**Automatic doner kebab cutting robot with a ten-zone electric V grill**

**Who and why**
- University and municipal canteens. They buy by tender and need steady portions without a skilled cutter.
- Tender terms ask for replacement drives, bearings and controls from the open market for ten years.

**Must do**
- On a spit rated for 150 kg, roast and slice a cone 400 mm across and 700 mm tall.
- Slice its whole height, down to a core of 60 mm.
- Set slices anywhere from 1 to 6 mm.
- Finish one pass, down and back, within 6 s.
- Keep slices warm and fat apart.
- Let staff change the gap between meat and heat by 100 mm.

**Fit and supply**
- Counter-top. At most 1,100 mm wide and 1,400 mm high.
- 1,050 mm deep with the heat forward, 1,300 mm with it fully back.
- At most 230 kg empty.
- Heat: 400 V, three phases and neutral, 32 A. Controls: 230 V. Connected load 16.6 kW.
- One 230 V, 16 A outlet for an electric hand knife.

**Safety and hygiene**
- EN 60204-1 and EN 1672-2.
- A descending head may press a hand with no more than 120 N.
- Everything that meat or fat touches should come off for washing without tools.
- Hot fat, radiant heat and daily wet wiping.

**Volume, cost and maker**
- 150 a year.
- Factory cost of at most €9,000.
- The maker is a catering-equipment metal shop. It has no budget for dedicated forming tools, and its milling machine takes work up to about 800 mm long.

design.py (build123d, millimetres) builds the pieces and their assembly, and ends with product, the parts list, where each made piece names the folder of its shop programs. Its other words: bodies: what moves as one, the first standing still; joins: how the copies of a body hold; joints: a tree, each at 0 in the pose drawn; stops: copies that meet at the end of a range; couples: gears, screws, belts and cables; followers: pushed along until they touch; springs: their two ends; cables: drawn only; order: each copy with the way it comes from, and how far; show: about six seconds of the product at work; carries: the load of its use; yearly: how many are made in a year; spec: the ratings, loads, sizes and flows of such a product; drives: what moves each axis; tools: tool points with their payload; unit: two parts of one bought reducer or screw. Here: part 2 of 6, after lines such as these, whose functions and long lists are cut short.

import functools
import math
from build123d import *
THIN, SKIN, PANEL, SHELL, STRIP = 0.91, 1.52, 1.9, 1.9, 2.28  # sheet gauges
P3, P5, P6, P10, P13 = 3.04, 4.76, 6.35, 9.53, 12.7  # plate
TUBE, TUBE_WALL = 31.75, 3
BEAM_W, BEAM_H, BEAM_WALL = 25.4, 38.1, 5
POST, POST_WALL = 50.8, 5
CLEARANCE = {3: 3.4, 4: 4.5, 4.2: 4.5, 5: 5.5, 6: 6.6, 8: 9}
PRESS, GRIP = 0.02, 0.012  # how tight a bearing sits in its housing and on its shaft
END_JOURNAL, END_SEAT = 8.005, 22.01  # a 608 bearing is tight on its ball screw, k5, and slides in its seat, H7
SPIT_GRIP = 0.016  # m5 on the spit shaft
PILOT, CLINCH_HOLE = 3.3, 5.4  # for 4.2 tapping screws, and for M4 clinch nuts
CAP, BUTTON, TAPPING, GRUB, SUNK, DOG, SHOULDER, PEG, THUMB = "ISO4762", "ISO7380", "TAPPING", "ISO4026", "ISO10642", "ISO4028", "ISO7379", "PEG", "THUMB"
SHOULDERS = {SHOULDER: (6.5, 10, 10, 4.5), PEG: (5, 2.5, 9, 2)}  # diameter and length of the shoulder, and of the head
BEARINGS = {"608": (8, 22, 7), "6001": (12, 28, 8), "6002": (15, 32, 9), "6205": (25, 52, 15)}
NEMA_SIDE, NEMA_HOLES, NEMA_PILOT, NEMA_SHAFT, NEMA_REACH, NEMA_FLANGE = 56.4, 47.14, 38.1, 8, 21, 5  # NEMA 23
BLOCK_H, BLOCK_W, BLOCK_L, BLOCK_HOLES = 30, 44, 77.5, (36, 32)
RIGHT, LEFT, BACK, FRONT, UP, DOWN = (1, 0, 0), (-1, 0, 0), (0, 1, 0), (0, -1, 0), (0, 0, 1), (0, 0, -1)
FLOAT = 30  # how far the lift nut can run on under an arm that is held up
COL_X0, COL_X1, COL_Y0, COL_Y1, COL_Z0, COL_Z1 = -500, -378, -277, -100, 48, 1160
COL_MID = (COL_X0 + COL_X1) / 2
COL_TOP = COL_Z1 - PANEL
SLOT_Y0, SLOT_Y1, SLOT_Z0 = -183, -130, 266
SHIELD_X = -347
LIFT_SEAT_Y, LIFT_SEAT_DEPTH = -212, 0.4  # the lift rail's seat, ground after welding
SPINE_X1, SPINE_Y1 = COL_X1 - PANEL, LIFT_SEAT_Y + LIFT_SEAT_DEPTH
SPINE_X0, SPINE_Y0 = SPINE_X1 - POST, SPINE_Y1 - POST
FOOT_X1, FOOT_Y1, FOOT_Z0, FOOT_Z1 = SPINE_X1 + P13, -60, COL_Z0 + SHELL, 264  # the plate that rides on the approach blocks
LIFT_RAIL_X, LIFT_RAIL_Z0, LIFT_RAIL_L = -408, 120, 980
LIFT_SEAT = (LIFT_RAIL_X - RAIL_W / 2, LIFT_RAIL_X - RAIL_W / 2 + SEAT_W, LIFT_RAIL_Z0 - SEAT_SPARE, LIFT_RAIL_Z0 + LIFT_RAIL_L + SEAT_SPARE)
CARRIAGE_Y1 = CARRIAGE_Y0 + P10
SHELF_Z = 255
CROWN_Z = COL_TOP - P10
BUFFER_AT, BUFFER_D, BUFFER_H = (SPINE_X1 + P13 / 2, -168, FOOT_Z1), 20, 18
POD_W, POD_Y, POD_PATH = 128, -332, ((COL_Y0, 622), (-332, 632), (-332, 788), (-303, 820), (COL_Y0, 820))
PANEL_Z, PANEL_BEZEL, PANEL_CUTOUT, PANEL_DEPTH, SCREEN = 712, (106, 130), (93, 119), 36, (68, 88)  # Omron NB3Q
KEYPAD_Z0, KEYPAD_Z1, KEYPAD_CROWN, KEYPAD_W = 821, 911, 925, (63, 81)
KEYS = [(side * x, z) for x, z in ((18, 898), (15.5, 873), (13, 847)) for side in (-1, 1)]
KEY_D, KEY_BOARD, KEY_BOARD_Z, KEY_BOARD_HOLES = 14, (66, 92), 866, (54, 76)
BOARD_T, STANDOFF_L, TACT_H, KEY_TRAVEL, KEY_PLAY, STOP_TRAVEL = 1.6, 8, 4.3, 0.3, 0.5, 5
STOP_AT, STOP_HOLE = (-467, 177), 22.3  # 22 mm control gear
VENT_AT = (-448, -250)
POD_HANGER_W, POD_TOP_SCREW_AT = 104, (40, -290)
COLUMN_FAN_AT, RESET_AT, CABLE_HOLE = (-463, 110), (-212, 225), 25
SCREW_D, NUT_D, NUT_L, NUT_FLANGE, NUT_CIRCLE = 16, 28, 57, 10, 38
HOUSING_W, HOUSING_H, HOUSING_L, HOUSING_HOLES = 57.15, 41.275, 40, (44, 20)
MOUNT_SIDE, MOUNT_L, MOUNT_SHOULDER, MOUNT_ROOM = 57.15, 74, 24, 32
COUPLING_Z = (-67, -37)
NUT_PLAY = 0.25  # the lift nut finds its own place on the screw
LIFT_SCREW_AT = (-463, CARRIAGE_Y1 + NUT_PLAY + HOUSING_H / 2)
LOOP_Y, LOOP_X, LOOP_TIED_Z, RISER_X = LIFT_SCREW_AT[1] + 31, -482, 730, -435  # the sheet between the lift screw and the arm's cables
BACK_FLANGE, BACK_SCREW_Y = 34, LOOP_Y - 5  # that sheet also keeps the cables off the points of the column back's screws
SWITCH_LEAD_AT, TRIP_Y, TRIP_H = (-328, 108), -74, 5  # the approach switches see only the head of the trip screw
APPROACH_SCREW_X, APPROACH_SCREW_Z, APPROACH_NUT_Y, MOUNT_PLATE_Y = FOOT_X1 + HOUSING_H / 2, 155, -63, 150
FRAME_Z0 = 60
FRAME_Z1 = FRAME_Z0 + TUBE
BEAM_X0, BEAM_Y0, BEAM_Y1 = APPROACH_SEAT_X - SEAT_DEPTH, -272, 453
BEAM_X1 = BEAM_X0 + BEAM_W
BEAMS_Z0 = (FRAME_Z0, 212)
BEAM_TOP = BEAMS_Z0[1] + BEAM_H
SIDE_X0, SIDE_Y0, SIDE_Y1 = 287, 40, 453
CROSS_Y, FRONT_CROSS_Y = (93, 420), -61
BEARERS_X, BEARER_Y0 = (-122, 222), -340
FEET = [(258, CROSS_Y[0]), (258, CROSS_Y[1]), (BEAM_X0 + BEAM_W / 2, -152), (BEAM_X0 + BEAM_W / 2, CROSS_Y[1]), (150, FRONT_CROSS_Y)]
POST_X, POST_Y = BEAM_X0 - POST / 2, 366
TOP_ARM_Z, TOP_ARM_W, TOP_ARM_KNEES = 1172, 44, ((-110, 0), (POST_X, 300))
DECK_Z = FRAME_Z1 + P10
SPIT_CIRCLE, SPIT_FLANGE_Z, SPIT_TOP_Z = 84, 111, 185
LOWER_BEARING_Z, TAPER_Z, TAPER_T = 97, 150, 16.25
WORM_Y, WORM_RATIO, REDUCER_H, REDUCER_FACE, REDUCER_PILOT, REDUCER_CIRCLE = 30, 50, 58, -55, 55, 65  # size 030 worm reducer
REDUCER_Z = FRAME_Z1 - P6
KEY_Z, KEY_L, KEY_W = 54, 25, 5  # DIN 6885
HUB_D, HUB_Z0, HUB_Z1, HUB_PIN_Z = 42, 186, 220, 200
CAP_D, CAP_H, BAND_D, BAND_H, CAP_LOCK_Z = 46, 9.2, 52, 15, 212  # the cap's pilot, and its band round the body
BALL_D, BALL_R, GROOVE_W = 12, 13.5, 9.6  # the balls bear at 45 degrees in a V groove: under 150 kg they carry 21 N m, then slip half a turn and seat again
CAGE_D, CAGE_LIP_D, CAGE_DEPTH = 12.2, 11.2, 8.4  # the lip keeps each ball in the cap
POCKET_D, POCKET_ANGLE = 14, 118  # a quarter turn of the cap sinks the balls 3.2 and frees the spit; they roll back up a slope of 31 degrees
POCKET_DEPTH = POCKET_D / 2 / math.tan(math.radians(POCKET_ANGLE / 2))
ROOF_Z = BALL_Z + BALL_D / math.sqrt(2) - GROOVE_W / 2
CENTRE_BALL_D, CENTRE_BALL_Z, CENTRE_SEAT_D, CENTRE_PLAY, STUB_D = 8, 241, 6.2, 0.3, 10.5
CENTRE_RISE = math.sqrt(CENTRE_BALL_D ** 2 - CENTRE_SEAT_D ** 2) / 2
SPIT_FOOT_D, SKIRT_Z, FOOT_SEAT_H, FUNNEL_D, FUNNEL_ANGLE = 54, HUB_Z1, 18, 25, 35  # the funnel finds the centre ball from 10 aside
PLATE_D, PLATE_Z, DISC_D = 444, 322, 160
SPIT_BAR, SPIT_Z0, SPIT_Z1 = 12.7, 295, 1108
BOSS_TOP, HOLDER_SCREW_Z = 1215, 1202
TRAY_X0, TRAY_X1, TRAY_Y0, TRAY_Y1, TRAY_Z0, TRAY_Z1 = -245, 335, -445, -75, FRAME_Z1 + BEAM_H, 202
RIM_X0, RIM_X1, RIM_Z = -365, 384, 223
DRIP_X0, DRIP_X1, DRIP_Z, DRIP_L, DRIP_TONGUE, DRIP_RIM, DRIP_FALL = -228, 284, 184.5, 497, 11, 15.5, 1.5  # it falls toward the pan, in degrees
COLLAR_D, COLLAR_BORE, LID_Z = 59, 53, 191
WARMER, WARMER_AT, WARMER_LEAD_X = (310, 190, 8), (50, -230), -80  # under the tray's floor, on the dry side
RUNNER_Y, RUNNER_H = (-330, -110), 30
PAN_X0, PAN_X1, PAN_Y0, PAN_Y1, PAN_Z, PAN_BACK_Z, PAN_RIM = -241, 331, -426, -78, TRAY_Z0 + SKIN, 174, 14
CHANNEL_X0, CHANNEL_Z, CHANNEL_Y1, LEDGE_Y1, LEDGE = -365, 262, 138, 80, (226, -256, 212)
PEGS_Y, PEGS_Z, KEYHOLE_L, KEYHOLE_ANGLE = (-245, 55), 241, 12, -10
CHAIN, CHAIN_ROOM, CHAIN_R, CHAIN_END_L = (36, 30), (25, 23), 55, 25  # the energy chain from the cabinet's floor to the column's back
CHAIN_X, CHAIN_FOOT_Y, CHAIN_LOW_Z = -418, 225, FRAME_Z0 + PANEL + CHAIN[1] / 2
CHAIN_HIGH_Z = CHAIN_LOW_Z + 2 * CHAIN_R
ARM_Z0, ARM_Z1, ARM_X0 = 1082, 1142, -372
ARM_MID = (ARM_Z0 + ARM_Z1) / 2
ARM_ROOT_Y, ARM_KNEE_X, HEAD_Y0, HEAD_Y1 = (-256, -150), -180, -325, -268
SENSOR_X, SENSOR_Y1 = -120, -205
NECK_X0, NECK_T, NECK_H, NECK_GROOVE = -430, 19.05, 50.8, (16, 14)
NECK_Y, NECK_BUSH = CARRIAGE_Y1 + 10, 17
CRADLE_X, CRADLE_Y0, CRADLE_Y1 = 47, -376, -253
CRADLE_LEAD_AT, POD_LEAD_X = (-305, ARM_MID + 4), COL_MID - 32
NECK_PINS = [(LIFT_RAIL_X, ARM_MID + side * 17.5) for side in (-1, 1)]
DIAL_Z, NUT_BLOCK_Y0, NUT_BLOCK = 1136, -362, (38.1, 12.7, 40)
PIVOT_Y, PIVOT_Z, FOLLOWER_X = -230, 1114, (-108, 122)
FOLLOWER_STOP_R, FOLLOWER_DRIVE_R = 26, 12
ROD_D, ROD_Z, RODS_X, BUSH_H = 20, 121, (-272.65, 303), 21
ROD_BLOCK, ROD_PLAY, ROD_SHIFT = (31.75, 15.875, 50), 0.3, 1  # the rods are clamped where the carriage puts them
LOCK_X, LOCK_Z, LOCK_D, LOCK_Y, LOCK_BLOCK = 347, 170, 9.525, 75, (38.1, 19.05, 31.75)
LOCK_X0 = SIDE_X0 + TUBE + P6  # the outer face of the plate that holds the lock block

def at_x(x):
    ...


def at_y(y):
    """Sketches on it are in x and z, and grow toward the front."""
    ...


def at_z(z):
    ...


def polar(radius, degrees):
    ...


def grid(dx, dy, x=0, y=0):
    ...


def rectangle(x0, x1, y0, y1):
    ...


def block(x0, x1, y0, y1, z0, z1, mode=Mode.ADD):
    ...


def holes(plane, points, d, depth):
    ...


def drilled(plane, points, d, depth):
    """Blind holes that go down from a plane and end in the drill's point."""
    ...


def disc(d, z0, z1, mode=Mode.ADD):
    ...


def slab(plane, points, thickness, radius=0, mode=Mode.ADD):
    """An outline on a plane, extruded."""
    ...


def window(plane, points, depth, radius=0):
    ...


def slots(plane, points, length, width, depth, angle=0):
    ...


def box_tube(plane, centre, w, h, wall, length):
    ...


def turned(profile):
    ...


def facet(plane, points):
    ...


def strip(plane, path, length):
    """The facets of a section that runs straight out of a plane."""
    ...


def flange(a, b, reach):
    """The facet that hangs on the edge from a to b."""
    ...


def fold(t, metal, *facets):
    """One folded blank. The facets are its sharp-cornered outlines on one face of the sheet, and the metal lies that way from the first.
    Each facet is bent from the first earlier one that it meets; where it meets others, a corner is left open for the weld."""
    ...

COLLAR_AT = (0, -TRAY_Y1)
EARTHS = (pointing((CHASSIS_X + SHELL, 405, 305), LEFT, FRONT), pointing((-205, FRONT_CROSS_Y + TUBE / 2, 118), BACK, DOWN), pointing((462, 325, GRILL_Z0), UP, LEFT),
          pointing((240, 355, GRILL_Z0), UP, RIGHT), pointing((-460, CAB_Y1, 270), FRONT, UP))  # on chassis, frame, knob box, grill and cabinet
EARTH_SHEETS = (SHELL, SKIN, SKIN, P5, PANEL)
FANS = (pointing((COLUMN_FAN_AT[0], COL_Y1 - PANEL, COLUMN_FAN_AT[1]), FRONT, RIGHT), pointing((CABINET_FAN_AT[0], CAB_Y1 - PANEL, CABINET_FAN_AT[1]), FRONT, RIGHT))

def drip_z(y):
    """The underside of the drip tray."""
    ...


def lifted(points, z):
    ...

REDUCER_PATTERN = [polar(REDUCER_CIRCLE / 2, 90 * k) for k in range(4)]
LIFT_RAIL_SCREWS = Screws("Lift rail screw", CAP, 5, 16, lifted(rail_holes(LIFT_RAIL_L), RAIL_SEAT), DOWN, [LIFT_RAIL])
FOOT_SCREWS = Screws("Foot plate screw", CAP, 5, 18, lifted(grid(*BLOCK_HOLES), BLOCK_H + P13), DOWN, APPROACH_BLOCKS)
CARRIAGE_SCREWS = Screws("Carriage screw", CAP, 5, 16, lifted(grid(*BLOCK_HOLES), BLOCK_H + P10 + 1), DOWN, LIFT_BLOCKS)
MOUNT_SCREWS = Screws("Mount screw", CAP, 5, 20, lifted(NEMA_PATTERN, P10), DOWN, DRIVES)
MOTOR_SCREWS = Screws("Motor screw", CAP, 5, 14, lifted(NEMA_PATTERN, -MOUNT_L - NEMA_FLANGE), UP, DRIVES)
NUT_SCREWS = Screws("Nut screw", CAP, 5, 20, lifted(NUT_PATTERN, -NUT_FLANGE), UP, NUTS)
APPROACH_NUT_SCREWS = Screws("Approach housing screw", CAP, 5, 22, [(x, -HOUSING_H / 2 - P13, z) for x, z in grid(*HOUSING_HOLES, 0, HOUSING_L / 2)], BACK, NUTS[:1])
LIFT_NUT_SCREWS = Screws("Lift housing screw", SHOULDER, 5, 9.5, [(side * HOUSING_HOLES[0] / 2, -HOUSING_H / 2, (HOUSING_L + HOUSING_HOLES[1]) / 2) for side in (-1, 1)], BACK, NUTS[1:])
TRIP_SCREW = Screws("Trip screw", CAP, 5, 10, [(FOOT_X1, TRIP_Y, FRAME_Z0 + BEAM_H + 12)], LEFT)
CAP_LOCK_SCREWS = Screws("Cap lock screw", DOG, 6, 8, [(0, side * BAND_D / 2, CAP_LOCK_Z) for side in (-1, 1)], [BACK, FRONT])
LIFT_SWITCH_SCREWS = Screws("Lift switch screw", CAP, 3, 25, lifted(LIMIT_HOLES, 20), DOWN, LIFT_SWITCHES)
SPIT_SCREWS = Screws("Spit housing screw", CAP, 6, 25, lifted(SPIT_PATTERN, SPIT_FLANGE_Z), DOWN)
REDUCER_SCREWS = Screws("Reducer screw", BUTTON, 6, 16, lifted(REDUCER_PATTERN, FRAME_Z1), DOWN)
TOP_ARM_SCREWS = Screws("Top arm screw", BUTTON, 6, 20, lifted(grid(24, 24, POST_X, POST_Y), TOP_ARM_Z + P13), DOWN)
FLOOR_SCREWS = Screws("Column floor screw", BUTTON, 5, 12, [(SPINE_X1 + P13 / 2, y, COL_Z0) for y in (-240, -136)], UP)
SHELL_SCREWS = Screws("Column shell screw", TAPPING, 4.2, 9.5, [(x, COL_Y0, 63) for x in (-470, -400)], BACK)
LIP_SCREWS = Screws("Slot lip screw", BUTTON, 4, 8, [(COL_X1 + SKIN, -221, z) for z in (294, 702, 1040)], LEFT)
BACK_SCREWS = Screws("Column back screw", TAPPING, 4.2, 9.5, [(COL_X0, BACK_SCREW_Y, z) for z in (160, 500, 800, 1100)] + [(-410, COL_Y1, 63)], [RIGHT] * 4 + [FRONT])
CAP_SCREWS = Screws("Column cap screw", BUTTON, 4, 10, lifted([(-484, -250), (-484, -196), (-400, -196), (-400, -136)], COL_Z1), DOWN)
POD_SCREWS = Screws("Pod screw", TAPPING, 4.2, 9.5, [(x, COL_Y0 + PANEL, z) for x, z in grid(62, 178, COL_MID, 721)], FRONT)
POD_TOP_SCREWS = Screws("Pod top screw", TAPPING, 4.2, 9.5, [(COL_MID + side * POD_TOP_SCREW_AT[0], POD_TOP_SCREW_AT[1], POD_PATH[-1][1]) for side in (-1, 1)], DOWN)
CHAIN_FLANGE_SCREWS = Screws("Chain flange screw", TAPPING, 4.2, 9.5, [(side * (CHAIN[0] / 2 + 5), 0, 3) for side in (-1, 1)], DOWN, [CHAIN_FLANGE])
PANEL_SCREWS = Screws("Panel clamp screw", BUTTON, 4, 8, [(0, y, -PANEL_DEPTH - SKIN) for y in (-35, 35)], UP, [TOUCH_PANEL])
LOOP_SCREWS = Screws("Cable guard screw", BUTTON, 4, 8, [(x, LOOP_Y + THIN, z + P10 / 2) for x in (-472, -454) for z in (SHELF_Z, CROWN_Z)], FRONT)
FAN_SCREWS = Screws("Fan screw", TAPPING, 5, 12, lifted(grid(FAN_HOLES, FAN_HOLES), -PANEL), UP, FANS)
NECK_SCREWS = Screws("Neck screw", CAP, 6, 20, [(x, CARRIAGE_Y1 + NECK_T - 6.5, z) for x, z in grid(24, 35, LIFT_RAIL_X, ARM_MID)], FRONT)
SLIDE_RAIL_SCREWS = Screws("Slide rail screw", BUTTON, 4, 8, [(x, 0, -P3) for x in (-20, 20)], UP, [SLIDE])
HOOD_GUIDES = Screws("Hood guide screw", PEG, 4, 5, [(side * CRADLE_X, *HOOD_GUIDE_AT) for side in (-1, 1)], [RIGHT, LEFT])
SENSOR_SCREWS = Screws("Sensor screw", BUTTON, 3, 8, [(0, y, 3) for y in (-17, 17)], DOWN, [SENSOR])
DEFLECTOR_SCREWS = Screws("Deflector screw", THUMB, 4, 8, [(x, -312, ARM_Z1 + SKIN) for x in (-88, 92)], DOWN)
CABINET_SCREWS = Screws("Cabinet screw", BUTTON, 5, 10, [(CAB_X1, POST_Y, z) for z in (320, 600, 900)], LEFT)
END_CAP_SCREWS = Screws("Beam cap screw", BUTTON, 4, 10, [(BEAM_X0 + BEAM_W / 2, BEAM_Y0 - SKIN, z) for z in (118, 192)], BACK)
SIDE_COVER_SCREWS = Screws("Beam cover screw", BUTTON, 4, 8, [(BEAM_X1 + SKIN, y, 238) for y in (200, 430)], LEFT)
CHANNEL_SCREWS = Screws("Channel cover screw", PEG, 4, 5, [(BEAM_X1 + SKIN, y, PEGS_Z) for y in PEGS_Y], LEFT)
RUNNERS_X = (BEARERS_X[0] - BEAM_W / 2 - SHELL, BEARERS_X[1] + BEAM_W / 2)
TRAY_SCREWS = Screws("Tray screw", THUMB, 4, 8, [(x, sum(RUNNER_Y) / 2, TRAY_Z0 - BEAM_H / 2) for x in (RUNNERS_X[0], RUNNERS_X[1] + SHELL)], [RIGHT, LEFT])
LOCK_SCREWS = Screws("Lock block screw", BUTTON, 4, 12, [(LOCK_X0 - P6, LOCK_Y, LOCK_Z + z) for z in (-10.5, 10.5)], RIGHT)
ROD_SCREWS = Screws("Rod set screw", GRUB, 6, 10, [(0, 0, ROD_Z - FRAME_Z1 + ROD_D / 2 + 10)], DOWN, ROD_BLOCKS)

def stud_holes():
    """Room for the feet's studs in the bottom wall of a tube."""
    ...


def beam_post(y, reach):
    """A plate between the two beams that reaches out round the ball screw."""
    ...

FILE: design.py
def make_front_post():
    with BuildPart() as part:
        beam_post(BEAM_Y0, APPROACH_SCREW_X - 18)
        holes(at_y(BEAM_Y0), [(APPROACH_SCREW_X, APPROACH_SCREW_Z)], END_SEAT, -P10)
        END_CAP_SCREWS.tap(12)
    return part.part


def make_mount_plate():
    with BuildPart() as part:
        beam_post(MOUNT_PLATE_Y, APPROACH_SCREW_X - 31)
        slots(at_y(MOUNT_PLATE_Y), [(APPROACH_SCREW_X - 24, APPROACH_SCREW_Z)], 48 + MOUNT_SHOULDER, MOUNT_SHOULDER, -P10)
        MOUNT_SCREWS.clear()
        holes(at_y(MOUNT_PLATE_Y), [SWITCH_LEAD_AT], 7, -P10)
    return part.part


def make_middle_post():
    with BuildPart() as part:
        slab(at_x(BEAM_X1 - 4), rectangle(-30, 30, FRAME_Z0 + BEAM_H, BEAMS_Z0[1]), -P6)
    return part.part


def make_cross_tube():
    with BuildPart() as part:
        box_tube(at_x(BEAM_X1), (0, FRAME_Z0 + TUBE / 2), TUBE, TUBE, TUBE_WALL, SIDE_X0 - BEAM_X1)
        holes(at_z(FRAME_Z0), [(FEET[0][0], 0)], 13, 5)
    return part.part


def make_front_tube():
    with BuildPart() as part:
        box_tube(at_x(BEAM_X1), (FRONT_CROSS_Y, FRAME_Z0 + TUBE / 2), TUBE, TUBE, TUBE_WALL, BEARERS_X[1] + BEAM_W - BEAM_X1)
        stud_holes()
    return part.part


def make_side_rail():
    with BuildPart() as part:
        box_tube(at_y(SIDE_Y1), (SIDE_X0 + TUBE / 2, FRAME_Z0 + TUBE / 2), TUBE, TUBE, TUBE_WALL, SIDE_Y1 - SIDE_Y0)
    return part.part


def make_rail_cap():
    with BuildPart() as part:
        slab(at_y(0), rectangle(SIDE_X0, SIDE_X0 + TUBE, FRAME_Z0, FRAME_Z1), SHELL, TUBE_WALL + 1)
        holes(at_y(0), [(SIDE_X0 + TUBE / 2, FRAME_Z0 + 7)], 3.2, SHELL)  # vent and drain
    return part.part


def make_bearer():
    with BuildPart() as part:
        box_tube(at_y(CROSS_Y[0] + TUBE / 2), (BEARERS_X[0], FRAME_Z1 + BEAM_H / 2), BEAM_W, BEAM_H, BEAM_WALL, CROSS_Y[0] + TUBE / 2 - BEARER_Y0)
        holes(at_x(BEARERS_X[0] - BEAM_W / 2), [(p.position.Y, p.position.Z) for p in TRAY_SCREWS.places[:1]], TRAY_SCREWS.d, BEAM_W)
    return part.part


def make_foot_pad():
    with BuildPart() as part:
        slab(at_z(0), grid(24, 44)[:2] + grid(24, 44)[:1:-1], -P13, 3)
        disc(12, -P13, 0, Mode.SUBTRACT)
    return part.part


def make_spit_deck():
    with BuildPart() as part:
        slab(at_z(FRAME_Z1), rectangle(-70, 70, FRONT_CROSS_Y - 6, CROSS_Y[0] + 6), P10, 6)
        disc(62.4, FRAME_Z1, DECK_Z, Mode.SUBTRACT)
        holes(at_z(FRAME_Z1), REDUCER_PATTERN, 12, P10)  # room for the screws' heads
        SPIT_SCREWS.clear()
    return part.part


def make_reducer_plate():
    with BuildPart() as part:
        slab(at_z(REDUCER_Z), rectangle(-42, 42, -42, 42), P6, 6)
        disc(REDUCER_PILOT + 0.2, REDUCER_Z, FRAME_Z1, Mode.SUBTRACT)
        REDUCER_SCREWS.clear()
        SPIT_SCREWS.tap()
    return part.part


def make_warmer_strap():
    with BuildPart() as part:
        slab(at_z(TRAY_Z0 - WARMER[2]), rectangle(BEARERS_X[0] + BEAM_W / 2, BEARERS_X[1] - BEAM_W / 2, -7.5, 7.5), -P3)
    return part.part


def make_earth_tab():
    at = EARTHS[1].position
    with BuildPart() as part:
        slab(at_y(at.Y), rectangle(at.X - 12, at.X + 12, FRAME_Z0 + 6, at.Z + 10), -SKIN, 2)
        earth_hole(1)
    return part.part


def make_lock_plate():
    with BuildPart() as part:
        slab(at_x(LOCK_X0 - P6), rectangle(LOCK_Y - 13, LOCK_Y + 13, FRAME_Z0 + 5, LOCK_Z + LOCK_BLOCK[2] / 2), P6, 2)
        LOCK_SCREWS.clear()
    return part.part


def make_tray_stand():
    with BuildPart() as part:
        fold(SHELL, FRONT, *strip(at_x(-200), [(CROSS_Y[1] + 6, FRAME_Z1), *[(y, drip_z(y)) for y in (CROSS_Y[1] + 6, CROSS_Y[1] - 18)]], 420))
        slots(at_y(CROSS_Y[1] + 6), [(-90, 138), (110, 138)], 160, 44, SHELL)
    return part.part


def make_rod_block():
    with BuildPart() as part:
        Box(*ROD_BLOCK, align=(Align.CENTER, Align.CENTER, Align.MIN))
        slots(at_y(10), [(0, ROD_Z - FRAME_Z1 + ROD_PLAY / 2)], ROD_D + ROD_PLAY + 2 * ROD_SHIFT, ROD_D + ROD_PLAY, 20)  # the set screw holds the rod on the floor of the slot
        holes(at_z(ROD_BLOCK[2]), [(0, 0)], ROD_SCREWS.d, -18)
    return part.part


def make_top_post():
    with BuildPart() as part:
        box_tube(at_z(FRAME_Z0), (POST_X, POST_Y), POST, POST, POST_WALL, TOP_ARM_Z - P10 - FRAME_Z0)
        CABINET_SCREWS.tap()
    return part.part


def make_post_cap():
    with BuildPart() as part:
        slab(at_z(TOP_ARM_Z), rectangle(POST_X - POST / 2, POST_X + POST / 2, POST_Y - POST / 2, POST_Y + POST / 2), -P10, POST_WALL + 1)
        TOP_ARM_SCREWS.tap(P13 + P10)
    return part.part


def make_top_arm():
    with BuildPart() as part:
        with BuildSketch(at_z(TOP_ARM_Z)):
            with BuildLine() as spine:
                FilletPolyline((0, 0), *TOP_ARM_KNEES, (POST_X, POST_Y + 8), radius=70)
                offset(amount=TOP_ARM_W / 2)
            make_face()
        extrude(amount=P13, dir=UP)
        disc(28.4, TOP_ARM_Z, TOP_ARM_Z + P13, Mode.SUBTRACT)
        TOP_ARM_SCREWS.clear()
    return part.part


# ================================================================ beam covers and trays
def make_beam_cap():
    with BuildPart() as part:
        slab(at_y(BEAM_Y0), rectangle(CHANNEL_X0, BEAM_X1 + SKIN, FRAME_Z0, CHANNEL_Z - SKIN), SKIN, 2)
        END_CAP_SCREWS.clear()
    return part.part


def make_beam_cover():
    with BuildPart() as part:
        slab(at_x(BEAM_X1), rectangle(BEAM_Y0 + 0.5, BEAM_Y1, FRAME_Z1 + 4, BEAM_TOP), SKIN, 2)
        SIDE_COVER_SCREWS.clear()
        CHANNEL_SCREWS.clear()
    return part.part


def make_channel_cover():
    """It hangs on two pegs: drawn forward, it comes off without a tool and frees the drip tray."""
    wall, (shoulder, _, head, _), (dy, dz) = BEAM_X1 + 2 * SKIN, SHOULDERS[PEG], polar(KEYHOLE_L, KEYHOLE_ANGLE)
    with BuildPart() as part:
        fold(SKIN, DOWN, *strip(at_y(CHANNEL_Y1), [(CHANNEL_X0, CHANNEL_Z), (wall, CHANNEL_Z), (wall, LEDGE[0])], CHANNEL_Y1 - COL_Y0),
             *strip(at_y(LEDGE_Y1), [(wall, LEDGE[0]), LEDGE[1:]], LEDGE_Y1 - COL_Y0))
        slots(at_x(wall), [(y + dy / 2, PEGS_Z - 0.2 + dz / 2) for y in PEGS_Y], KEYHOLE_L + shoulder + 0.4, shoulder + 0.4, -SKIN, KEYHOLE_ANGLE)
        holes(at_x(wall), [(y + dy, PEGS_Z + dz) for y in PEGS_Y], head + 1.5, -SKIN)
    return part.part


def make_front_tray():
    y0, wing_y1, neck = TRAY_Y0 + SKIN, COL_Y0 - 4, -275
    left = lambda x, y: (x, y, TRAY_Z1 + (RIM_Z - TRAY_Z1) * (x - TRAY_X0) / (RIM_X0 - TRAY_X0))
    with BuildPart() as part:
        walls = strip(at_y(TRAY_Y1), [(TRAY_X0, TRAY_Z1), (TRAY_X0, TRAY_Z0), (TRAY_X1, TRAY_Z0), (TRAY_X1, TRAY_Z1)], TRAY_Y1 - y0)
        fold(SKIN, RIGHT, *walls,
             [left(TRAY_X0, y0), left(RIM_X0, y0), left(RIM_X0, wing_y1), left(neck, wing_y1), left(neck, TRAY_Y1), left(TRAY_X0, TRAY_Y1)],
             flange(left(RIM_X0, wing_y1), left(BEAM_X1 - 4, wing_y1), Vector(RIM_Z - TRAY_Z1, 0, TRAY_X0 - RIM_X0).normalized() * 12),
             [(TRAY_X1, y0, TRAY_Z1), (RIM_X1, y0, RIM_Z), (RIM_X1, 25, RIM_Z), (TRAY_X1, -20, TRAY_Z1)],
             flange((RIM_X1, y0, RIM_Z), (RIM_X1, 22, RIM_Z), (6, 0, -14)))
    return part.part


def make_tray_runner():
    with BuildPart() as part:
        slab(at_x(RUNNERS_X[0]), rectangle(*RUNNER_Y, TRAY_Z0 - RUNNER_H, TRAY_Z0), SHELL, 2)
        TRAY_SCREWS.clear()
    return part.part


def make_fascia():
    x1, top = RIM_X1 + 4, RIM_Z + 1
    with BuildPart() as part:
        fold(SKIN, BACK, facet(at_y(TRAY_Y0), [(TRAY_X0, TRAY_Z0), (TRAY_X1, TRAY_Z0), (TRAY_X1, TRAY_Z1 - 2), (x1, 207), (x1, top), (RIM_X0, top), (RIM_X0, 207), (TRAY_X0, TRAY_Z1 - 2)]),
             *strip(at_x(RIM_X0), [(TRAY_Y0, top), (TRAY_Y0 - 13, top - 2), (TRAY_Y0 - 20, top - 14)], x1 - RIM_X0))
    return part.part


def earth_hole(k):
    holes(Plane(EARTHS[k]), [(0, 0)], 4, EARTH_SHEETS[k])  # clinch stud


def make_tray_back():
    with BuildPart() as part:
        slab(at_y(TRAY_Y1), rectangle(TRAY_X0, TRAY_X1, TRAY_Z0, DRIP_Z), -SKIN, 2)
    return part.part


def make_drip_tray():
    """Floor and side flanges run on over the tray's back wall, as a tongue that ends above the pan."""
    x0, x1, lip, y0 = DRIP_X0, DRIP_X1, -DRIP_TONGUE, 2
    left, right = (lambda reach, y: (x0 - reach, y, DRIP_RIM * reach / 45)), (lambda reach, y: (x1 + reach, y, DRIP_RIM * reach / 48))
    with BuildPart() as part:
        fold(SKIN, UP, facet(at_z(0), rectangle(x0, x1, lip, DRIP_L)),
             [left(0, lip), left(11, lip), left(11, y0), left(45, y0), left(45, DRIP_L), left(0, DRIP_L)],
             [right(0, lip), right(11, lip), right(11, y0), right(48, y0), right(48, 65), right(21, 105), right(21, DRIP_L), right(0, DRIP_L)],
             flange((x0, DRIP_L, 0), (x1, DRIP_L, 0), (0, 0, DRIP_RIM)))
        holes(at_z(0), [COLLAR_AT], COLLAR_D - 2.8, SKIN)
    return part.part


def make_drip_lip():
    """Its teeth carry the lids; the fat runs out between them and drops off its lower edge."""
    top, middle = (LID_Z - drip_z(TRAY_Y1 - DRIP_TONGUE)), (DRIP_X0 + DRIP_X1) / 2
    with BuildPart() as part:
        slab(at_y(-DRIP_TONGUE), rectangle(DRIP_X0, DRIP_X1, -8, top), SKIN, 1)
        for k in range(-3, 4):
            block(middle + 72 * k - 28, middle + 72 * k + 28, -DRIP_TONGUE - SKIN, -DRIP_TONGUE, SKIN, top, Mode.SUBTRACT)
    return part.part


TRAY_COLLAR = [(COLLAR_BORE / 2, 0), (COLLAR_D / 2 - 1.5, 0), (COLLAR_D / 2 - 1.5, SKIN), (COLLAR_D / 2, SKIN), (COLLAR_D / 2, 14, 1.5), (COLLAR_BORE / 2, 14, 0.5)]


def make_tray_collar():
    with BuildPart() as part:
        turned(TRAY_COLLAR)
    return part.part


def make_meat_pan():
    rim = LID_Z - SKIN
    with BuildPart() as part:
        fold(SKIN, FRONT, *strip(at_x(PAN_X0 + SKIN), [(PAN_Y1, PAN_BACK_Z), (PAN_Y1, PAN_Z), (PAN_Y0, PAN_Z), (PAN_Y0, rim), (PAN_Y0 - PAN_RIM, rim)], PAN_X1 - PAN_X0 - 2 * SKIN))
    return part.part


def make_pan_end():
    with BuildPart() as part:
        slab(at_x(0), rectangle(PAN_Y0, PAN_Y1, PAN_Z, LID_Z - 4), SKIN, 2 * SKIN)
    return part.part


def make_strainer():
    x0, x1, z0 = PAN_X0 + 5, PAN_X1 - 5, PAN_Z + SKIN
    with BuildPart() as part:
        fold(SKIN, BACK, *strip(at_x(x0), [(PAN_Y0 + 5, z0), (PAN_Y0 + 5, z0 + 12), (PAN_Y1 - 5, z0 + 12), (PAN_Y1 - 5, z0)], x1 - x0))
        with Locations(((x0 + x1) / 2, (PAN_Y0 + PAN_Y1) / 2, z0 + 12)):
            with GridLocations(48, 48, 11, 7):
                Hole(4.5)
        slots(at_z(z0 + 12), [((x0 + x1) / 2 + side * 216, (PAN_Y0 + PAN_Y1) / 2) for side in (-1, 1)], 60, 20, -SKIN, 90)  # for the fingers
    return part.part


LID_W = (TRAY_X1 - TRAY_X0) / 2 - 4


def make_lid():
    with BuildPart() as part:
        fold(SKIN, UP, *strip(at_x(0), [(TRAY_Y0 + 3, LID_Z), (TRAY_Y1 - 1, LID_Z), (TRAY_Y1 - 1, LID_Z + 7)], LID_W))
        slots(at_z(LID_Z), [(LID_W / 2, TRAY_Y0 + 30)], 60, 14, SKIN)  # finger slot behind the rim
    return part.part


def make_lock_block():
    with BuildPart() as part:
        block(LOCK_X0, LOCK_X0 + LOCK_BLOCK[0], LOCK_Y - LOCK_BLOCK[1] / 2, LOCK_Y + LOCK_BLOCK[1] / 2, LOCK_Z - LOCK_BLOCK[2] / 2, LOCK_Z + LOCK_BLOCK[2] / 2)
        holes(at_y(LOCK_Y + 10), [(LOCK_X, LOCK_Z)], 9.8, 20)
        holes(at_x(LOCK_X), [(LOCK_Y, LOCK_Z)], 6, 20)
        LOCK_SCREWS.tap_blind()
    return part.part


# ================================================================ spit
SEAT_R, JOURNAL_R = (BEARINGS["6205"][1] - PRESS) / 2, (BEARINGS["6205"][0] + SPIT_GRIP) / 2
CLIP_Z, CENTRE_SEAT_Z = LOWER_BEARING_Z - 1.6, CENTRE_BALL_Z + CENTRE_RISE + CENTRE_PLAY  # the play leaves the load to the drive balls
CAP_TOP, STUB_TOP, SKIRT_R, BALL_SEAT_D = HUB_Z1 + CAP_H, CENTRE_BALL_Z + 1, CAP_D / 2 + 0.3, CENTRE_BALL_D - 0.03
FOOT_SEAT_R = SKIRT_R + 0.03  # a press fit, ground after hardening
SPIT_HOUSING = [(SEAT_R, 96, 0.5), (31, 96, 0.5), (31, DECK_Z), (50.5, DECK_Z, 0.5), (50.5, SPIT_FLANGE_Z, 0.5), (33, SPIT_FLANGE_Z), (33, SPIT_TOP_Z, 1), (SEAT_R, SPIT_TOP_Z, 1),
                (SEAT_R, TAPER_Z), (22, TAPER_Z), (22, LOWER_BEARING_Z + 15), (SEAT_R, LOWER_BEARING_Z + 15)]
SPIT_SHAFT = [(0, 28), (7, 28, 0.5), (7, 91), (JOURNAL_R, 91, 0.8), (JOURNAL_R, CLIP_Z), (11.95, CLIP_Z), (11.95, CLIP_Z + 1.3), (JOURNAL_R, CLIP_Z + 1.3),  # DIN 471 groove
              (JOURNAL_R, TAPER_Z + TAPER_T), (17.5, TAPER_Z + TAPER_T, 0.5), (17.5, HUB_Z0, 0.8), (9.955, HUB_Z0), (9.955, 210, 0.8), (0, 210)]
COUPLING_BODY = [(10, HUB_Z0, 0.5), (HUB_D / 2, HUB_Z0, 0.5), (HUB_D / 2, HUB_Z1, 0.3), (6, HUB_Z1), (6, CAP_TOP), (5.75, CAP_TOP), (5.75, CAP_TOP + 1.1), (6, CAP_TOP + 1.1), (6, CAP_TOP + 2.3),  # DIN 471 groove
                 (STUB_D / 2, CAP_TOP + 3), (STUB_D / 2, STUB_TOP, 0.9), (BALL_SEAT_D / 2, STUB_TOP), (BALL_SEAT_D / 2, STUB_TOP - 5), (0, STUB_TOP - 5), (0, 212), (10, 212)]
COUPLING_CAP = [(6.1, HUB_Z1, 0.3), (HUB_D / 2 + 0.1, HUB_Z1), (HUB_D / 2 + 0.1, HUB_Z1 - BAND_H, 0.5), (BAND_D / 2, HUB_Z1 - BAND_H, 0.3), (BAND_D / 2, HUB_Z1 - 1.5, 0.3), (CAP_D / 2, HUB_Z1 - 1.5),
                (CAP_D / 2, CAP_TOP, 1.5), (6.1, CAP_TOP, 0.3)]
SPIT_FOOT = [(SKIRT_R, SKIRT_Z, 3), (SPIT_FOOT_D / 2, SKIRT_Z, 0.3), (SPIT_FOOT_D / 2, PLATE_Z - P5, 0.3), (13, PLATE_Z - P5), (13, PLATE_Z - 2, 0.5), (8.75, PLATE_Z - 2, 0.3), (8.75, SPIT_Z0), (0, SPIT_Z0),
             (0, ROOF_Z + FOOT_SEAT_H), (SKIRT_R, ROOF_Z + FOOT_SEAT_H)]
FOOT_SEAT = [(FUNNEL_D / 2, ROOF_Z), (FOOT_SEAT_R, ROOF_Z, 0.3), (FOOT_SEAT_R, ROOF_Z + FOOT_SEAT_H, 1), (CENTRE_SEAT_D / 2, ROOF_Z + FOOT_SEAT_H), (CENTRE_SEAT_D / 2, CENTRE_SEAT_Z), (6, CENTRE_SEAT_Z),
             (6, ROOF_Z + (FUNNEL_D / 2 - 6) * math.tan(math.radians(FUNNEL_ANGLE)))]
SPIT_TIP = [(0, 0), (5.95, 0, 0.5), (5.95, 27), (2, 33), (0, 33)]
HOLDER_BOSS = [(10.05, TOP_ARM_Z, 0.5), (14, TOP_ARM_Z, 0.5), (14, TOP_ARM_Z + P13), (18.5, TOP_ARM_Z + P13), (18.5, BOSS_TOP, 1), (10.05, BOSS_TOP, 0.5)]
SPIT_HOLDER = [(6.985, 1120, 0.5), (9.95, 1120, 0.8), (9.95, BOSS_TOP), (11.5, BOSS_TOP), (14.5, 1229), (14.5, 1232, 1), (0, 1232), (0, 1145), (6.985, 1145)]
BALLS, POCKETS = [(-BALL_R, 0), (BALL_R, 0)], [(0, -BALL_R), (0, BALL_R)]


def make_spit_housing():
    with BuildPart() as part:
        turned(SPIT_HOUSING)
        SPIT_SCREWS.clear()
    return part.part


def make_spit_shaft():
    with BuildPart() as part:
        turned(SPIT_SHAFT)
        slots(at_x(4), [(0, KEY_Z)], KEY_L, KEY_W, 4, 90)  # DIN 6885
        holes(at_x(-12), [(0, HUB_PIN_Z)], 6, 24)
    return part.part


def make_coupling_body():
    with BuildPart() as part:
        turned(COUPLING_BODY)
        holes(at_x(-HUB_D), [(0, HUB_PIN_Z)], 6, 2 * HUB_D)
        with Locations(*lifted(POCKETS, HUB_Z1 - POCKET_DEPTH / 2)):
            Cone(0, POCKET_D / 2, POCKET_DEPTH, mode=Mode.SUBTRACT)
        for place in CAP_LOCK_SCREWS.places:
            drilled(Plane(place), [(0, 0)], 4.1, CAP_LOCK_SCREWS.length + 0.5)  # for the dog points
    return part.part


def make_coupling_cap():
    """Two screws lock it to the body, so that only a hand frees the spit, and a slip never does."""
    with BuildPart() as part:
        turned(COUPLING_CAP)
        holes(at_z(HUB_Z1), BALLS, CAGE_LIP_D, CAP_H)
        holes(at_z(HUB_Z1), BALLS, CAGE_D, CAGE_DEPTH)
        holes(at_x(-BAND_D), [(0, CAP_LOCK_Z)], 5, 2 * BAND_D)  # for the hook wrench
        CAP_LOCK_SCREWS.tap()
    return part.part


def make_spit_foot():
    with BuildPart() as part:
        turned(SPIT_FOOT)
    return part.part


def make_foot_seat():
    half = GROOVE_W / 2
    with BuildPart() as part:
        turned(FOOT_SEAT)
        window(at_x(-CAP_D), [(-half, ROOF_Z), (half, ROOF_Z), (0, ROOF_Z + half)], 2 * CAP_D)
    return part.part


def make_foot_disc():
    with BuildPart() as part:
        disc(DISC_D, PLATE_Z - P5, PLATE_Z)
        disc(26.3, PLATE_Z - P5, PLATE_Z, Mode.SUBTRACT)
    return part.part


def make_spit_bar():
    with BuildPart() as part:
        slab(at_z(SPIT_Z0), rectangle(-SPIT_BAR / 2, SPIT_BAR / 2, -SPIT_BAR / 2, SPIT_BAR / 2), SPIT_Z1 - SPIT_Z0, 0.8)
    return part.part


def make_spit_tip():
    with BuildPart() as part:
        turned(SPIT_TIP)
    return part.part


def make_meat_plate():
    half = SPIT_BAR / 2 + 0.3
    with BuildPart() as part:
        disc(PLATE_D, 0, P3)
        window(at_z(0), [(-half, -half), (half, -half), (half, 30), (half + 4, PLATE_D / 2 + 1), (-half - 4, PLATE_D / 2 + 1), (-half, 30)], P3)
    return part.part


def make_holder_boss():
    with BuildPart() as part:
        turned(HOLDER_BOSS)
        holes(at_x(0), [(0, HOLDER_SCREW_Z)], 8, 20)
    return part.part


def make_spit_holder():
    with BuildPart() as part:
        turned(SPIT_HOLDER)
    return part.part


# ================================================================ ball screw drives
def make_motor_mount():
    with BuildPart() as part:
        Box(MOUNT_SIDE, MOUNT_SIDE, MOUNT_L, align=(Align.CENTER, Align.CENTER, Align.MAX))
        disc(BEARINGS["6001"][1] - PRESS, -2 * BEARINGS["6001"][2], 0, Mode.SUBTRACT)
        disc(MOUNT_SHOULDER, -MOUNT_L, 0, Mode.SUBTRACT)
        disc(MOUNT_ROOM, -MOUNT_L, -20, Mode.SUBTRACT)
        disc(NEMA_PILOT + 0.1, -MOUNT_L, 3 - MOUNT_L, Mode.SUBTRACT)
        holes(at_y(0), [(0, COUPLING_Z[0] + 7), (0, COUPLING_Z[1] - 7)], 11, MOUNT_SIDE)  # for the key of the coupling
        MOUNT_SCREWS.tap_blind(own=True)
        MOTOR_SCREWS.tap_blind(own=True)
    return part.part


def make_nut_housing():
    with BuildPart() as part:
        Box(HOUSING_W, HOUSING_H, HOUSING_L, align=(Align.CENTER, Align.CENTER, Align.MIN))
        disc(NUT_D + 0.1, 0, HOUSING_L, Mode.SUBTRACT)
        NUT_SCREWS.tap_blind(own=True)
        APPROACH_NUT_SCREWS.tap_blind(own=True)
    return part.part


# ================================================================ column
def make_spine():
    with BuildPart() as part:
        box_tube(at_z(FOOT_Z0 + 6), (SPINE_X0 + POST / 2, SPINE_Y0 + POST / 2), POST, POST, POST_WALL, CROWN_Z - FOOT_Z0 - 6)
        window(at_y(LIFT_SEAT_Y), rectangle(*LIFT_SEAT), -LIFT_SEAT_DEPTH)
        for screws in (LIFT_RAIL_SCREWS, LIFT_SWITCH_SCREWS, LIP_SCREWS):
            screws.tap()
    return part.part

def make_foot_plate():
    with BuildPart() as part:
        slab(at_x(SPINE_X1), rectangle(SPINE_Y0, FOOT_Y1, FOOT_Z0, FOOT_Z1), P13, 2)
        FOOT_SCREWS.clear()
        APPROACH_NUT_SCREWS.clear()
        TRIP_SCREW.tap(P13)
        FLOOR_SCREWS.tap_blind()
        holes(at_z(FOOT_Z1), [BUFFER_AT[:2]], 6, -12)
        holes(at_z(FOOT_Z1), [BUFFER_AT[:2]], 5, -14)
    return part.part


def make_lift_shelf():
    x, y = LIFT_SCREW_AT
    with BuildPart() as part:
        slab(at_z(SHELF_Z), [(SPINE_X0, SPINE_Y0 + 4), (SPINE_X0, SPINE_Y1), (SPINE_X0 - 2, SPINE_Y1 + 4), (SPINE_X0 - 2, LOOP_Y), (x - 31, LOOP_Y), (x - 31, y - 45), (SPINE_X0 - 22, SPINE_Y0 + 4)], P10)
        slots(at_z(SHELF_Z), [(x - 24, y)], 48 + MOUNT_SHOULDER, MOUNT_SHOULDER, P10)
        MOUNT_SCREWS.clear()
        LOOP_SCREWS.tap_blind()
    return part.part


def make_crown_plate():
    with BuildPart() as part:
        slab(at_z(CROWN_Z), rectangle(COL_X0 + 6, COL_X1 - 5, SPINE_Y0 - 4, LOOP_Y), P10, 4)
        holes(at_z(CROWN_Z), [LIFT_SCREW_AT], END_SEAT, P10)
        CAP_SCREWS.tap(12)
        LOOP_SCREWS.tap_blind()
    return part.part


def make_cable_guard():
    x0, x1 = COL_X0 + 7, -420
    with BuildPart() as part:
        fold(THIN, BACK, *strip(at_z(SHELF_Z), [(x0, LOOP_Y), (x1, LOOP_Y)], COL_TOP - 1 - SHELF_Z), flange((x1, LOOP_Y, SHELF_Z + 20), (x1, LOOP_Y, CROWN_Z - 10), (0, -8, 0)))
        LOOP_SCREWS.clear()
        ties = [(x + side * 8, z) for x, z in ((RISER_X, 350), (RISER_X, 550), (RISER_X, LOOP_TIED_Z), (LOOP_X + 1, LOOP_TIED_Z)) for side in (-1, 1)]
        slots(at_y(LOOP_Y), ties, 7, 3, -THIN, 90)  # for cable ties
    return part.part


def make_lift_carriage():
    """It only hangs on the nut's two shoulder screws: going down, the head presses with the arm's weight and no more, and a hand can lift it against the brake."""
    x0, x1, pin = LIFT_RAIL_X - BLOCK_W / 2, LIFT_RAIL_X + BLOCK_W / 2, SHOULDERS[SHOULDER][0]
    with BuildPart() as part:
        slab(at_y(CARRIAGE_Y1), [(x0, 935), (x1, 935), (x1, ARM_Z1), (-495, ARM_Z1), (-495, 1073), (x0, 1073)], P10, 3)  # the wide part trips the limit switches
        CARRIAGE_SCREWS.clear()
        slots(at_y(CARRIAGE_Y1), [(p.position.X, p.position.Z - FLOAT / 2) for p in LIFT_NUT_SCREWS.places], FLOAT + pin, pin + 2 * NUT_PLAY, P10, 90)
        NECK_SCREWS.tap(24)
        holes(at_y(CARRIAGE_Y1), NECK_PINS, 5, P10)
    return part.part


def make_column_floor():
    x0, x1, y0, y1 = COL_X0 + PANEL + 0.5, SPINE_X1 - 0.5, COL_Y0 + PANEL, COL_Y1 - PANEL
    with BuildPart() as part:
        fold(SHELL, UP, facet(at_z(COL_Z0), [(x0, y0 + 2), (x0 + 2, y0), (x1 - 2, y0), (x1, y0 + 2), (x1, SPINE_Y0), (FOOT_X1, SPINE_Y0), (FOOT_X1, y1 - 10), (x1, y1 - 10), (x1, y1), (x0, y1)]),
             *[flange((x0 + 5, y, COL_Z0), (x1 - 8, y, COL_Z0), (0, 0, 24)) for y in (y0, y1)])
        FLOOR_SCREWS.clear()
        SHELL_SCREWS.tap()
        BACK_SCREWS.tap()
        holes(at_z(COL_Z0), [VENT_AT], 20.3, SHELL)
    return part.part


def make_column_shell():
    with BuildPart() as part:
        fold(PANEL, RIGHT, *strip(at_z(COL_Z0), [(COL_X0, COL_Y1), (COL_X0, COL_Y0), (COL_X1, COL_Y0)], COL_TOP - COL_Z0),
             facet(at_x(COL_X1), [(COL_Y0, COL_Z0), (SPINE_Y0 - 1, COL_Z0), (SPINE_Y0 - 1, SLOT_Z0), (SPINE_Y1, SLOT_Z0), (SPINE_Y1, COL_TOP), (COL_Y0, COL_TOP)]))
        for screws in (SHELL_SCREWS, LIP_SCREWS, POD_SCREWS):
            screws.clear()
        holes(at_x(COL_X0), [(p.position.Y, p.position.Z) for p in BACK_SCREWS.places[:4]], CLEARANCE[4.2], PANEL)
        holes(at_y(COL_Y0), [STOP_AT], STOP_HOLE, -PANEL)
        holes(at_x(COL_X0), [RESET_AT], STOP_HOLE, PANEL)
        holes(at_y(COL_Y0), [(COL_MID + x, z) for x, z in KEYS], KEY_D + 0.4, -PANEL)
        holes(at_y(COL_Y0), grid(*KEY_BOARD_HOLES, COL_MID, KEY_BOARD_Z), 4.2, -PANEL)  # clinch standoffs
        holes(at_y(COL_Y0), [(POD_LEAD_X, PANEL_Z)], CABLE_HOLE, -PANEL)  # the touch panel's lead
    return part.part


def make_slot_lip():
    with BuildPart() as part:
        fold(SKIN, RIGHT, *strip(at_z(SLOT_Z0), [(COL_X1, -229), (COL_X1, -208), (COL_X1 - 5, SLOT_Y0)], CROWN_Z - 1 - SLOT_Z0))
        LIP_SCREWS.clear()
    return part.part


def fan_grille(place):
    slots(Plane(place), [(0, y) for y in (-16, -8, 0, 8, 16)], 40, 5, -PANEL)


def chain_window(y, size, play, depth):
    w, h = (v / 2 + play for v in size)
    window(at_y(y), rectangle(CHAIN_X - w, CHAIN_X + w, CHAIN_HIGH_Z - h, CHAIN_HIGH_Z + h), depth, 2)


def make_column_back():
    x0, x1 = COL_X0 + PANEL, SPINE_X1 - 6
    with BuildPart() as part:
        fold(PANEL, FRONT, facet(at_y(COL_Y1), [(x0, COL_Z0), (x1, COL_Z0), (x1, SLOT_Z0), (SHIELD_X, SLOT_Z0), (SHIELD_X, COL_TOP), (x0, COL_TOP)]),
             flange((x0, COL_Y1, 80), (x0, COL_Y1, CROWN_Z), (0, -BACK_FLANGE, 0)),
             *strip(at_z(SLOT_Z0), [(SHIELD_X, COL_Y1), (SHIELD_X, SLOT_Y1), (COL_X1 - 3, SLOT_Y1)], COL_TOP - SLOT_Z0))
        holes(at_x(x0), [(p.position.Y, p.position.Z) for p in BACK_SCREWS.places[:4]], PILOT, PANEL)
        holes(at_y(COL_Y1), [(p.position.X, p.position.Z) for p in BACK_SCREWS.places[4:]], CLEARANCE[4.2], PANEL)
        FAN_SCREWS.clear()
        fan_grille(FANS[0])
        chain_window(COL_Y1, CHAIN_ROOM, 1, PANEL)
        CHAIN_FLANGE_SCREWS.tap()
    return part.part


SLOT_STRIP = [(COL_X1 + 4, SLOT_Y1), (COL_X1 - 3, SLOT_Y1), (COL_X1 - 3, -148), (-396, -148), (-396, -151), (COL_X1, -151), (COL_X1, SLOT_Y1 - 3), (COL_X1 + 4, SLOT_Y1 - 3)]


def make_slot_strip():
    with BuildPart() as part:
        slab(at_z(SLOT_Z0), SLOT_STRIP, CROWN_Z - 1 - SLOT_Z0)
    return part.part


def make_column_cap():
    eave = (Vector(COL_X1 + 3, -222, COL_Z1), Vector(-358, SLOT_Y1 - 6, COL_Z1))
    out = (eave[1] - eave[0]).cross(Vector(UP)).normalized()
    with BuildPart() as part:
        fold(PANEL, DOWN, facet(at_z(COL_Z1), [(COL_X0, COL_Y0), (COL_X1, COL_Y0), (COL_X1, -232), tuple(eave[0])[:2], tuple(eave[1])[:2], (-358, SLOT_Y1), (SHIELD_X, SLOT_Y1), (SHIELD_X, COL_Y1), (COL_X0, COL_Y1)]),
             flange(*eave, out * 16 + Vector(0, 0, -10)))
        CAP_SCREWS.clear()
    return part.part


def make_pod():
    x0, low = COL_MID - POD_W / 2 + SKIN, POD_PATH[0]
    with BuildPart() as part:
        fold(SKIN, UP, *strip(at_x(x0), POD_PATH, POD_W - 2 * SKIN), *strip(at_x(x0), [low, (COL_Y0, low[1] + 17)], POD_W - 2 * SKIN))
        window(at_y(POD_Y), rectangle(COL_MID - PANEL_CUTOUT[0] / 2, COL_MID + PANEL_CUTOUT[0] / 2, PANEL_Z - PANEL_CUTOUT[1] / 2, PANEL_Z + PANEL_CUTOUT[1] / 2), -SKIN, 1)
        POD_SCREWS.tap(4)
        POD_TOP_SCREWS.clear()
    return part.part


def make_pod_hanger():
    z = POD_PATH[-1][1] - SKIN
    with BuildPart() as part:
        fold(SKIN, FRONT, *strip(at_x(COL_MID - POD_HANGER_W / 2), [(COL_Y0, z - 17), (COL_Y0, z), (COL_Y0 - 21, z)], POD_HANGER_W))
        POD_SCREWS.tap(4)
        POD_TOP_SCREWS.tap()
    return part.part


def make_pod_side():
    with BuildPart() as part:
        slab(at_x(0), POD_PATH, SKIN, 2 * SKIN)
    return part.part


def make_panel_clamp():  # one bridge in place of the panel's four clips
    half = PANEL_CUTOUT[1] / 2 + 2
    with BuildPart() as part:
        fold(SKIN, FRONT, *strip(at_x(-20), [(-half, -SKIN), (-half, -PANEL_DEPTH), (half, -PANEL_DEPTH), (half, -SKIN)], 40))
        PANEL_SCREWS.clear(own=True)
    return part.part


def make_keypad_plate():
    with BuildPart() as part:
        with BuildSketch(at_y(COL_Y0)) as face:
            with BuildLine():
                sides = Polyline(*[(COL_MID + side * KEYPAD_W[k] / 2, z) for side, k, z in ((-1, 1, KEYPAD_Z1), (-1, 0, KEYPAD_Z0), (1, 0, KEYPAD_Z0), (1, 1, KEYPAD_Z1))])
                ThreePointArc(sides @ 1, (COL_MID, KEYPAD_CROWN), sides @ 0)
            make_face()
            fillet(face.vertices(), 4)
        extrude(amount=1, dir=FRONT)
        holes(at_y(COL_Y0), [(COL_MID + x, z) for x, z in KEYS], KEY_D + 0.4, 1)
    return part.part


KEY_FLANGE = STANDOFF_L - TACT_H - PANEL - KEY_PLAY
KEY_CAP = [(0, 0), (KEY_D / 2 + 1.5, 0), (KEY_D / 2 + 1.5, KEY_FLANGE), (KEY_D / 2, KEY_FLANGE), (KEY_D / 2, KEY_FLANGE + 5, 0.8), (0, KEY_FLANGE + 5)]


def make_key():
    with BuildPart() as part:
        turned(KEY_CAP)
    return part.part


def circuit_board(size, pattern):
    slab(at_z(0), rectangle(-size[0] / 2, size[0] / 2, -size[1] / 2, size[1] / 2), BOARD_T)
    holes(at_z(0), grid(*pattern), 3.2, BOARD_T)


def make_keypad_board():
    with BuildPart() as part:
        circuit_board(KEY_BOARD, KEY_BOARD_HOLES)
    return part.part


# ================================================================ arm
ARM_PLAN = [(ARM_X0 + P6, ARM_ROOT_Y[0]), (ARM_KNEE_X, HEAD_Y0), (-CRADLE_X, HEAD_Y0), (-CRADLE_X, HEAD_Y1), (SENSOR_X, HEAD_Y1), (SENSOR_X, SENSOR_Y1), (ARM_X0 + P6, ARM_ROOT_Y[1])]


def make_neck():
    rear = CARRIAGE_Y1 + NECK_T
    with BuildPart() as part:
        block(NECK_X0, ARM_X0, CARRIAGE_Y1, rear, ARM_MID - NECK_H / 2, ARM_MID + NECK_H / 2)
        block(NECK_X0, ARM_X0, rear - NECK_GROOVE[1], rear, ARM_MID - NECK_GROOVE[0] / 2, ARM_MID + NECK_GROOVE[0] / 2, Mode.SUBTRACT)  # the cables' way
        NECK_SCREWS.clear()
        holes(at_y(rear), [(p.position.X, p.position.Z) for p in NECK_SCREWS.places], 11, 6.5)
        holes(at_y(rear), NECK_PINS, 5, NECK_T)
    return part.part


def make_arm_root():
    with BuildPart() as part:
        slab(at_x(ARM_X0), rectangle(*ARM_ROOT_Y, ARM_Z0, ARM_Z1), P6, 2)
        holes(at_x(ARM_X0), [(NECK_Y, ARM_MID)], NECK_BUSH, P6)
    return part.part


def make_arm_shell():
    top, drop = facet(at_z(ARM_Z1), ARM_PLAN), (0, 0, ARM_Z0 + SHELL - ARM_Z1)
    with BuildPart() as part:
        fold(SHELL, DOWN, top, flange(top[0], top[1], drop), flange(top[1], top[2], drop), flange(top[5], top[6] + (top[5] - top[6]).normalized(), drop))
        DEFLECTOR_SCREWS.bore(CLINCH_HOLE, DEFLECTOR_SCREWS.length, False)
    return part.part


def make_arm_floor():
    floor = facet(at_z(ARM_Z0), ARM_PLAN)
    with BuildPart() as part:
        fold(SHELL, UP, floor, flange(floor[3], floor[4] + Vector(6, 0, 0), (0, 0, ARM_Z1 - SHELL - ARM_Z0)))
    return part.part


def make_sensor_plate():
    with BuildPart() as part:
        slab(at_x(SENSOR_X), rectangle(HEAD_Y1 + 0.2, SENSOR_Y1, ARM_Z0, ARM_Z1), P5, 2)
        holes(at_x(SENSOR_X), [(PIVOT_Y, PIVOT_Z)], 22.2, P5)
        holes(at_x(SENSOR_X), [(PIVOT_Y - FOLLOWER_STOP_R, PIVOT_Z)], 4, P5)
        SENSOR_SCREWS.tap()
    return part.part


def make_cradle():
    floor = facet(at_z(ARM_Z0), rectangle(-CRADLE_X, CRADLE_X, CRADLE_Y0, CRADLE_Y1))
    side = [(CRADLE_Y0, ARM_Z0), (CRADLE_Y1, ARM_Z0), (CRADLE_Y1, 1130), (HEAD_Y1 + 4, ARM_Z1), (HEAD_Y0 - 8, ARM_Z1), (CRADLE_Y0, 1124)]
    with BuildPart() as part:
        fold(P3, UP, floor, facet(at_x(-CRADLE_X), side), facet(at_x(CRADLE_X), side), flange(floor[2], floor[3], (0, 0, 46)),
             facet(at_y(CRADLE_Y0), [(-CRADLE_X, ARM_Z0), (CRADLE_X, ARM_Z0), (CRADLE_X, 1124), (14, DIAL_Z + 10), (-14, DIAL_Z + 10), (-CRADLE_X, 1124)]))
        slots(at_y(CRADLE_Y0), [(0, DIAL_Z + 10)], 27.2, 7.2, -P3, 90)  # the thickness screw's neck drops in
        holes(at_x(-CRADLE_X), [CRADLE_LEAD_AT], 16, P3)  # the motor's cable
        holes(at_z(ARM_Z0), [(x, CRADLE_Y0 + 14) for x in (-30, 30)], 8, P3)  # drains
        SLIDE_RAIL_SCREWS.clear()
        HOOD_GUIDES.tap()
    return part.part
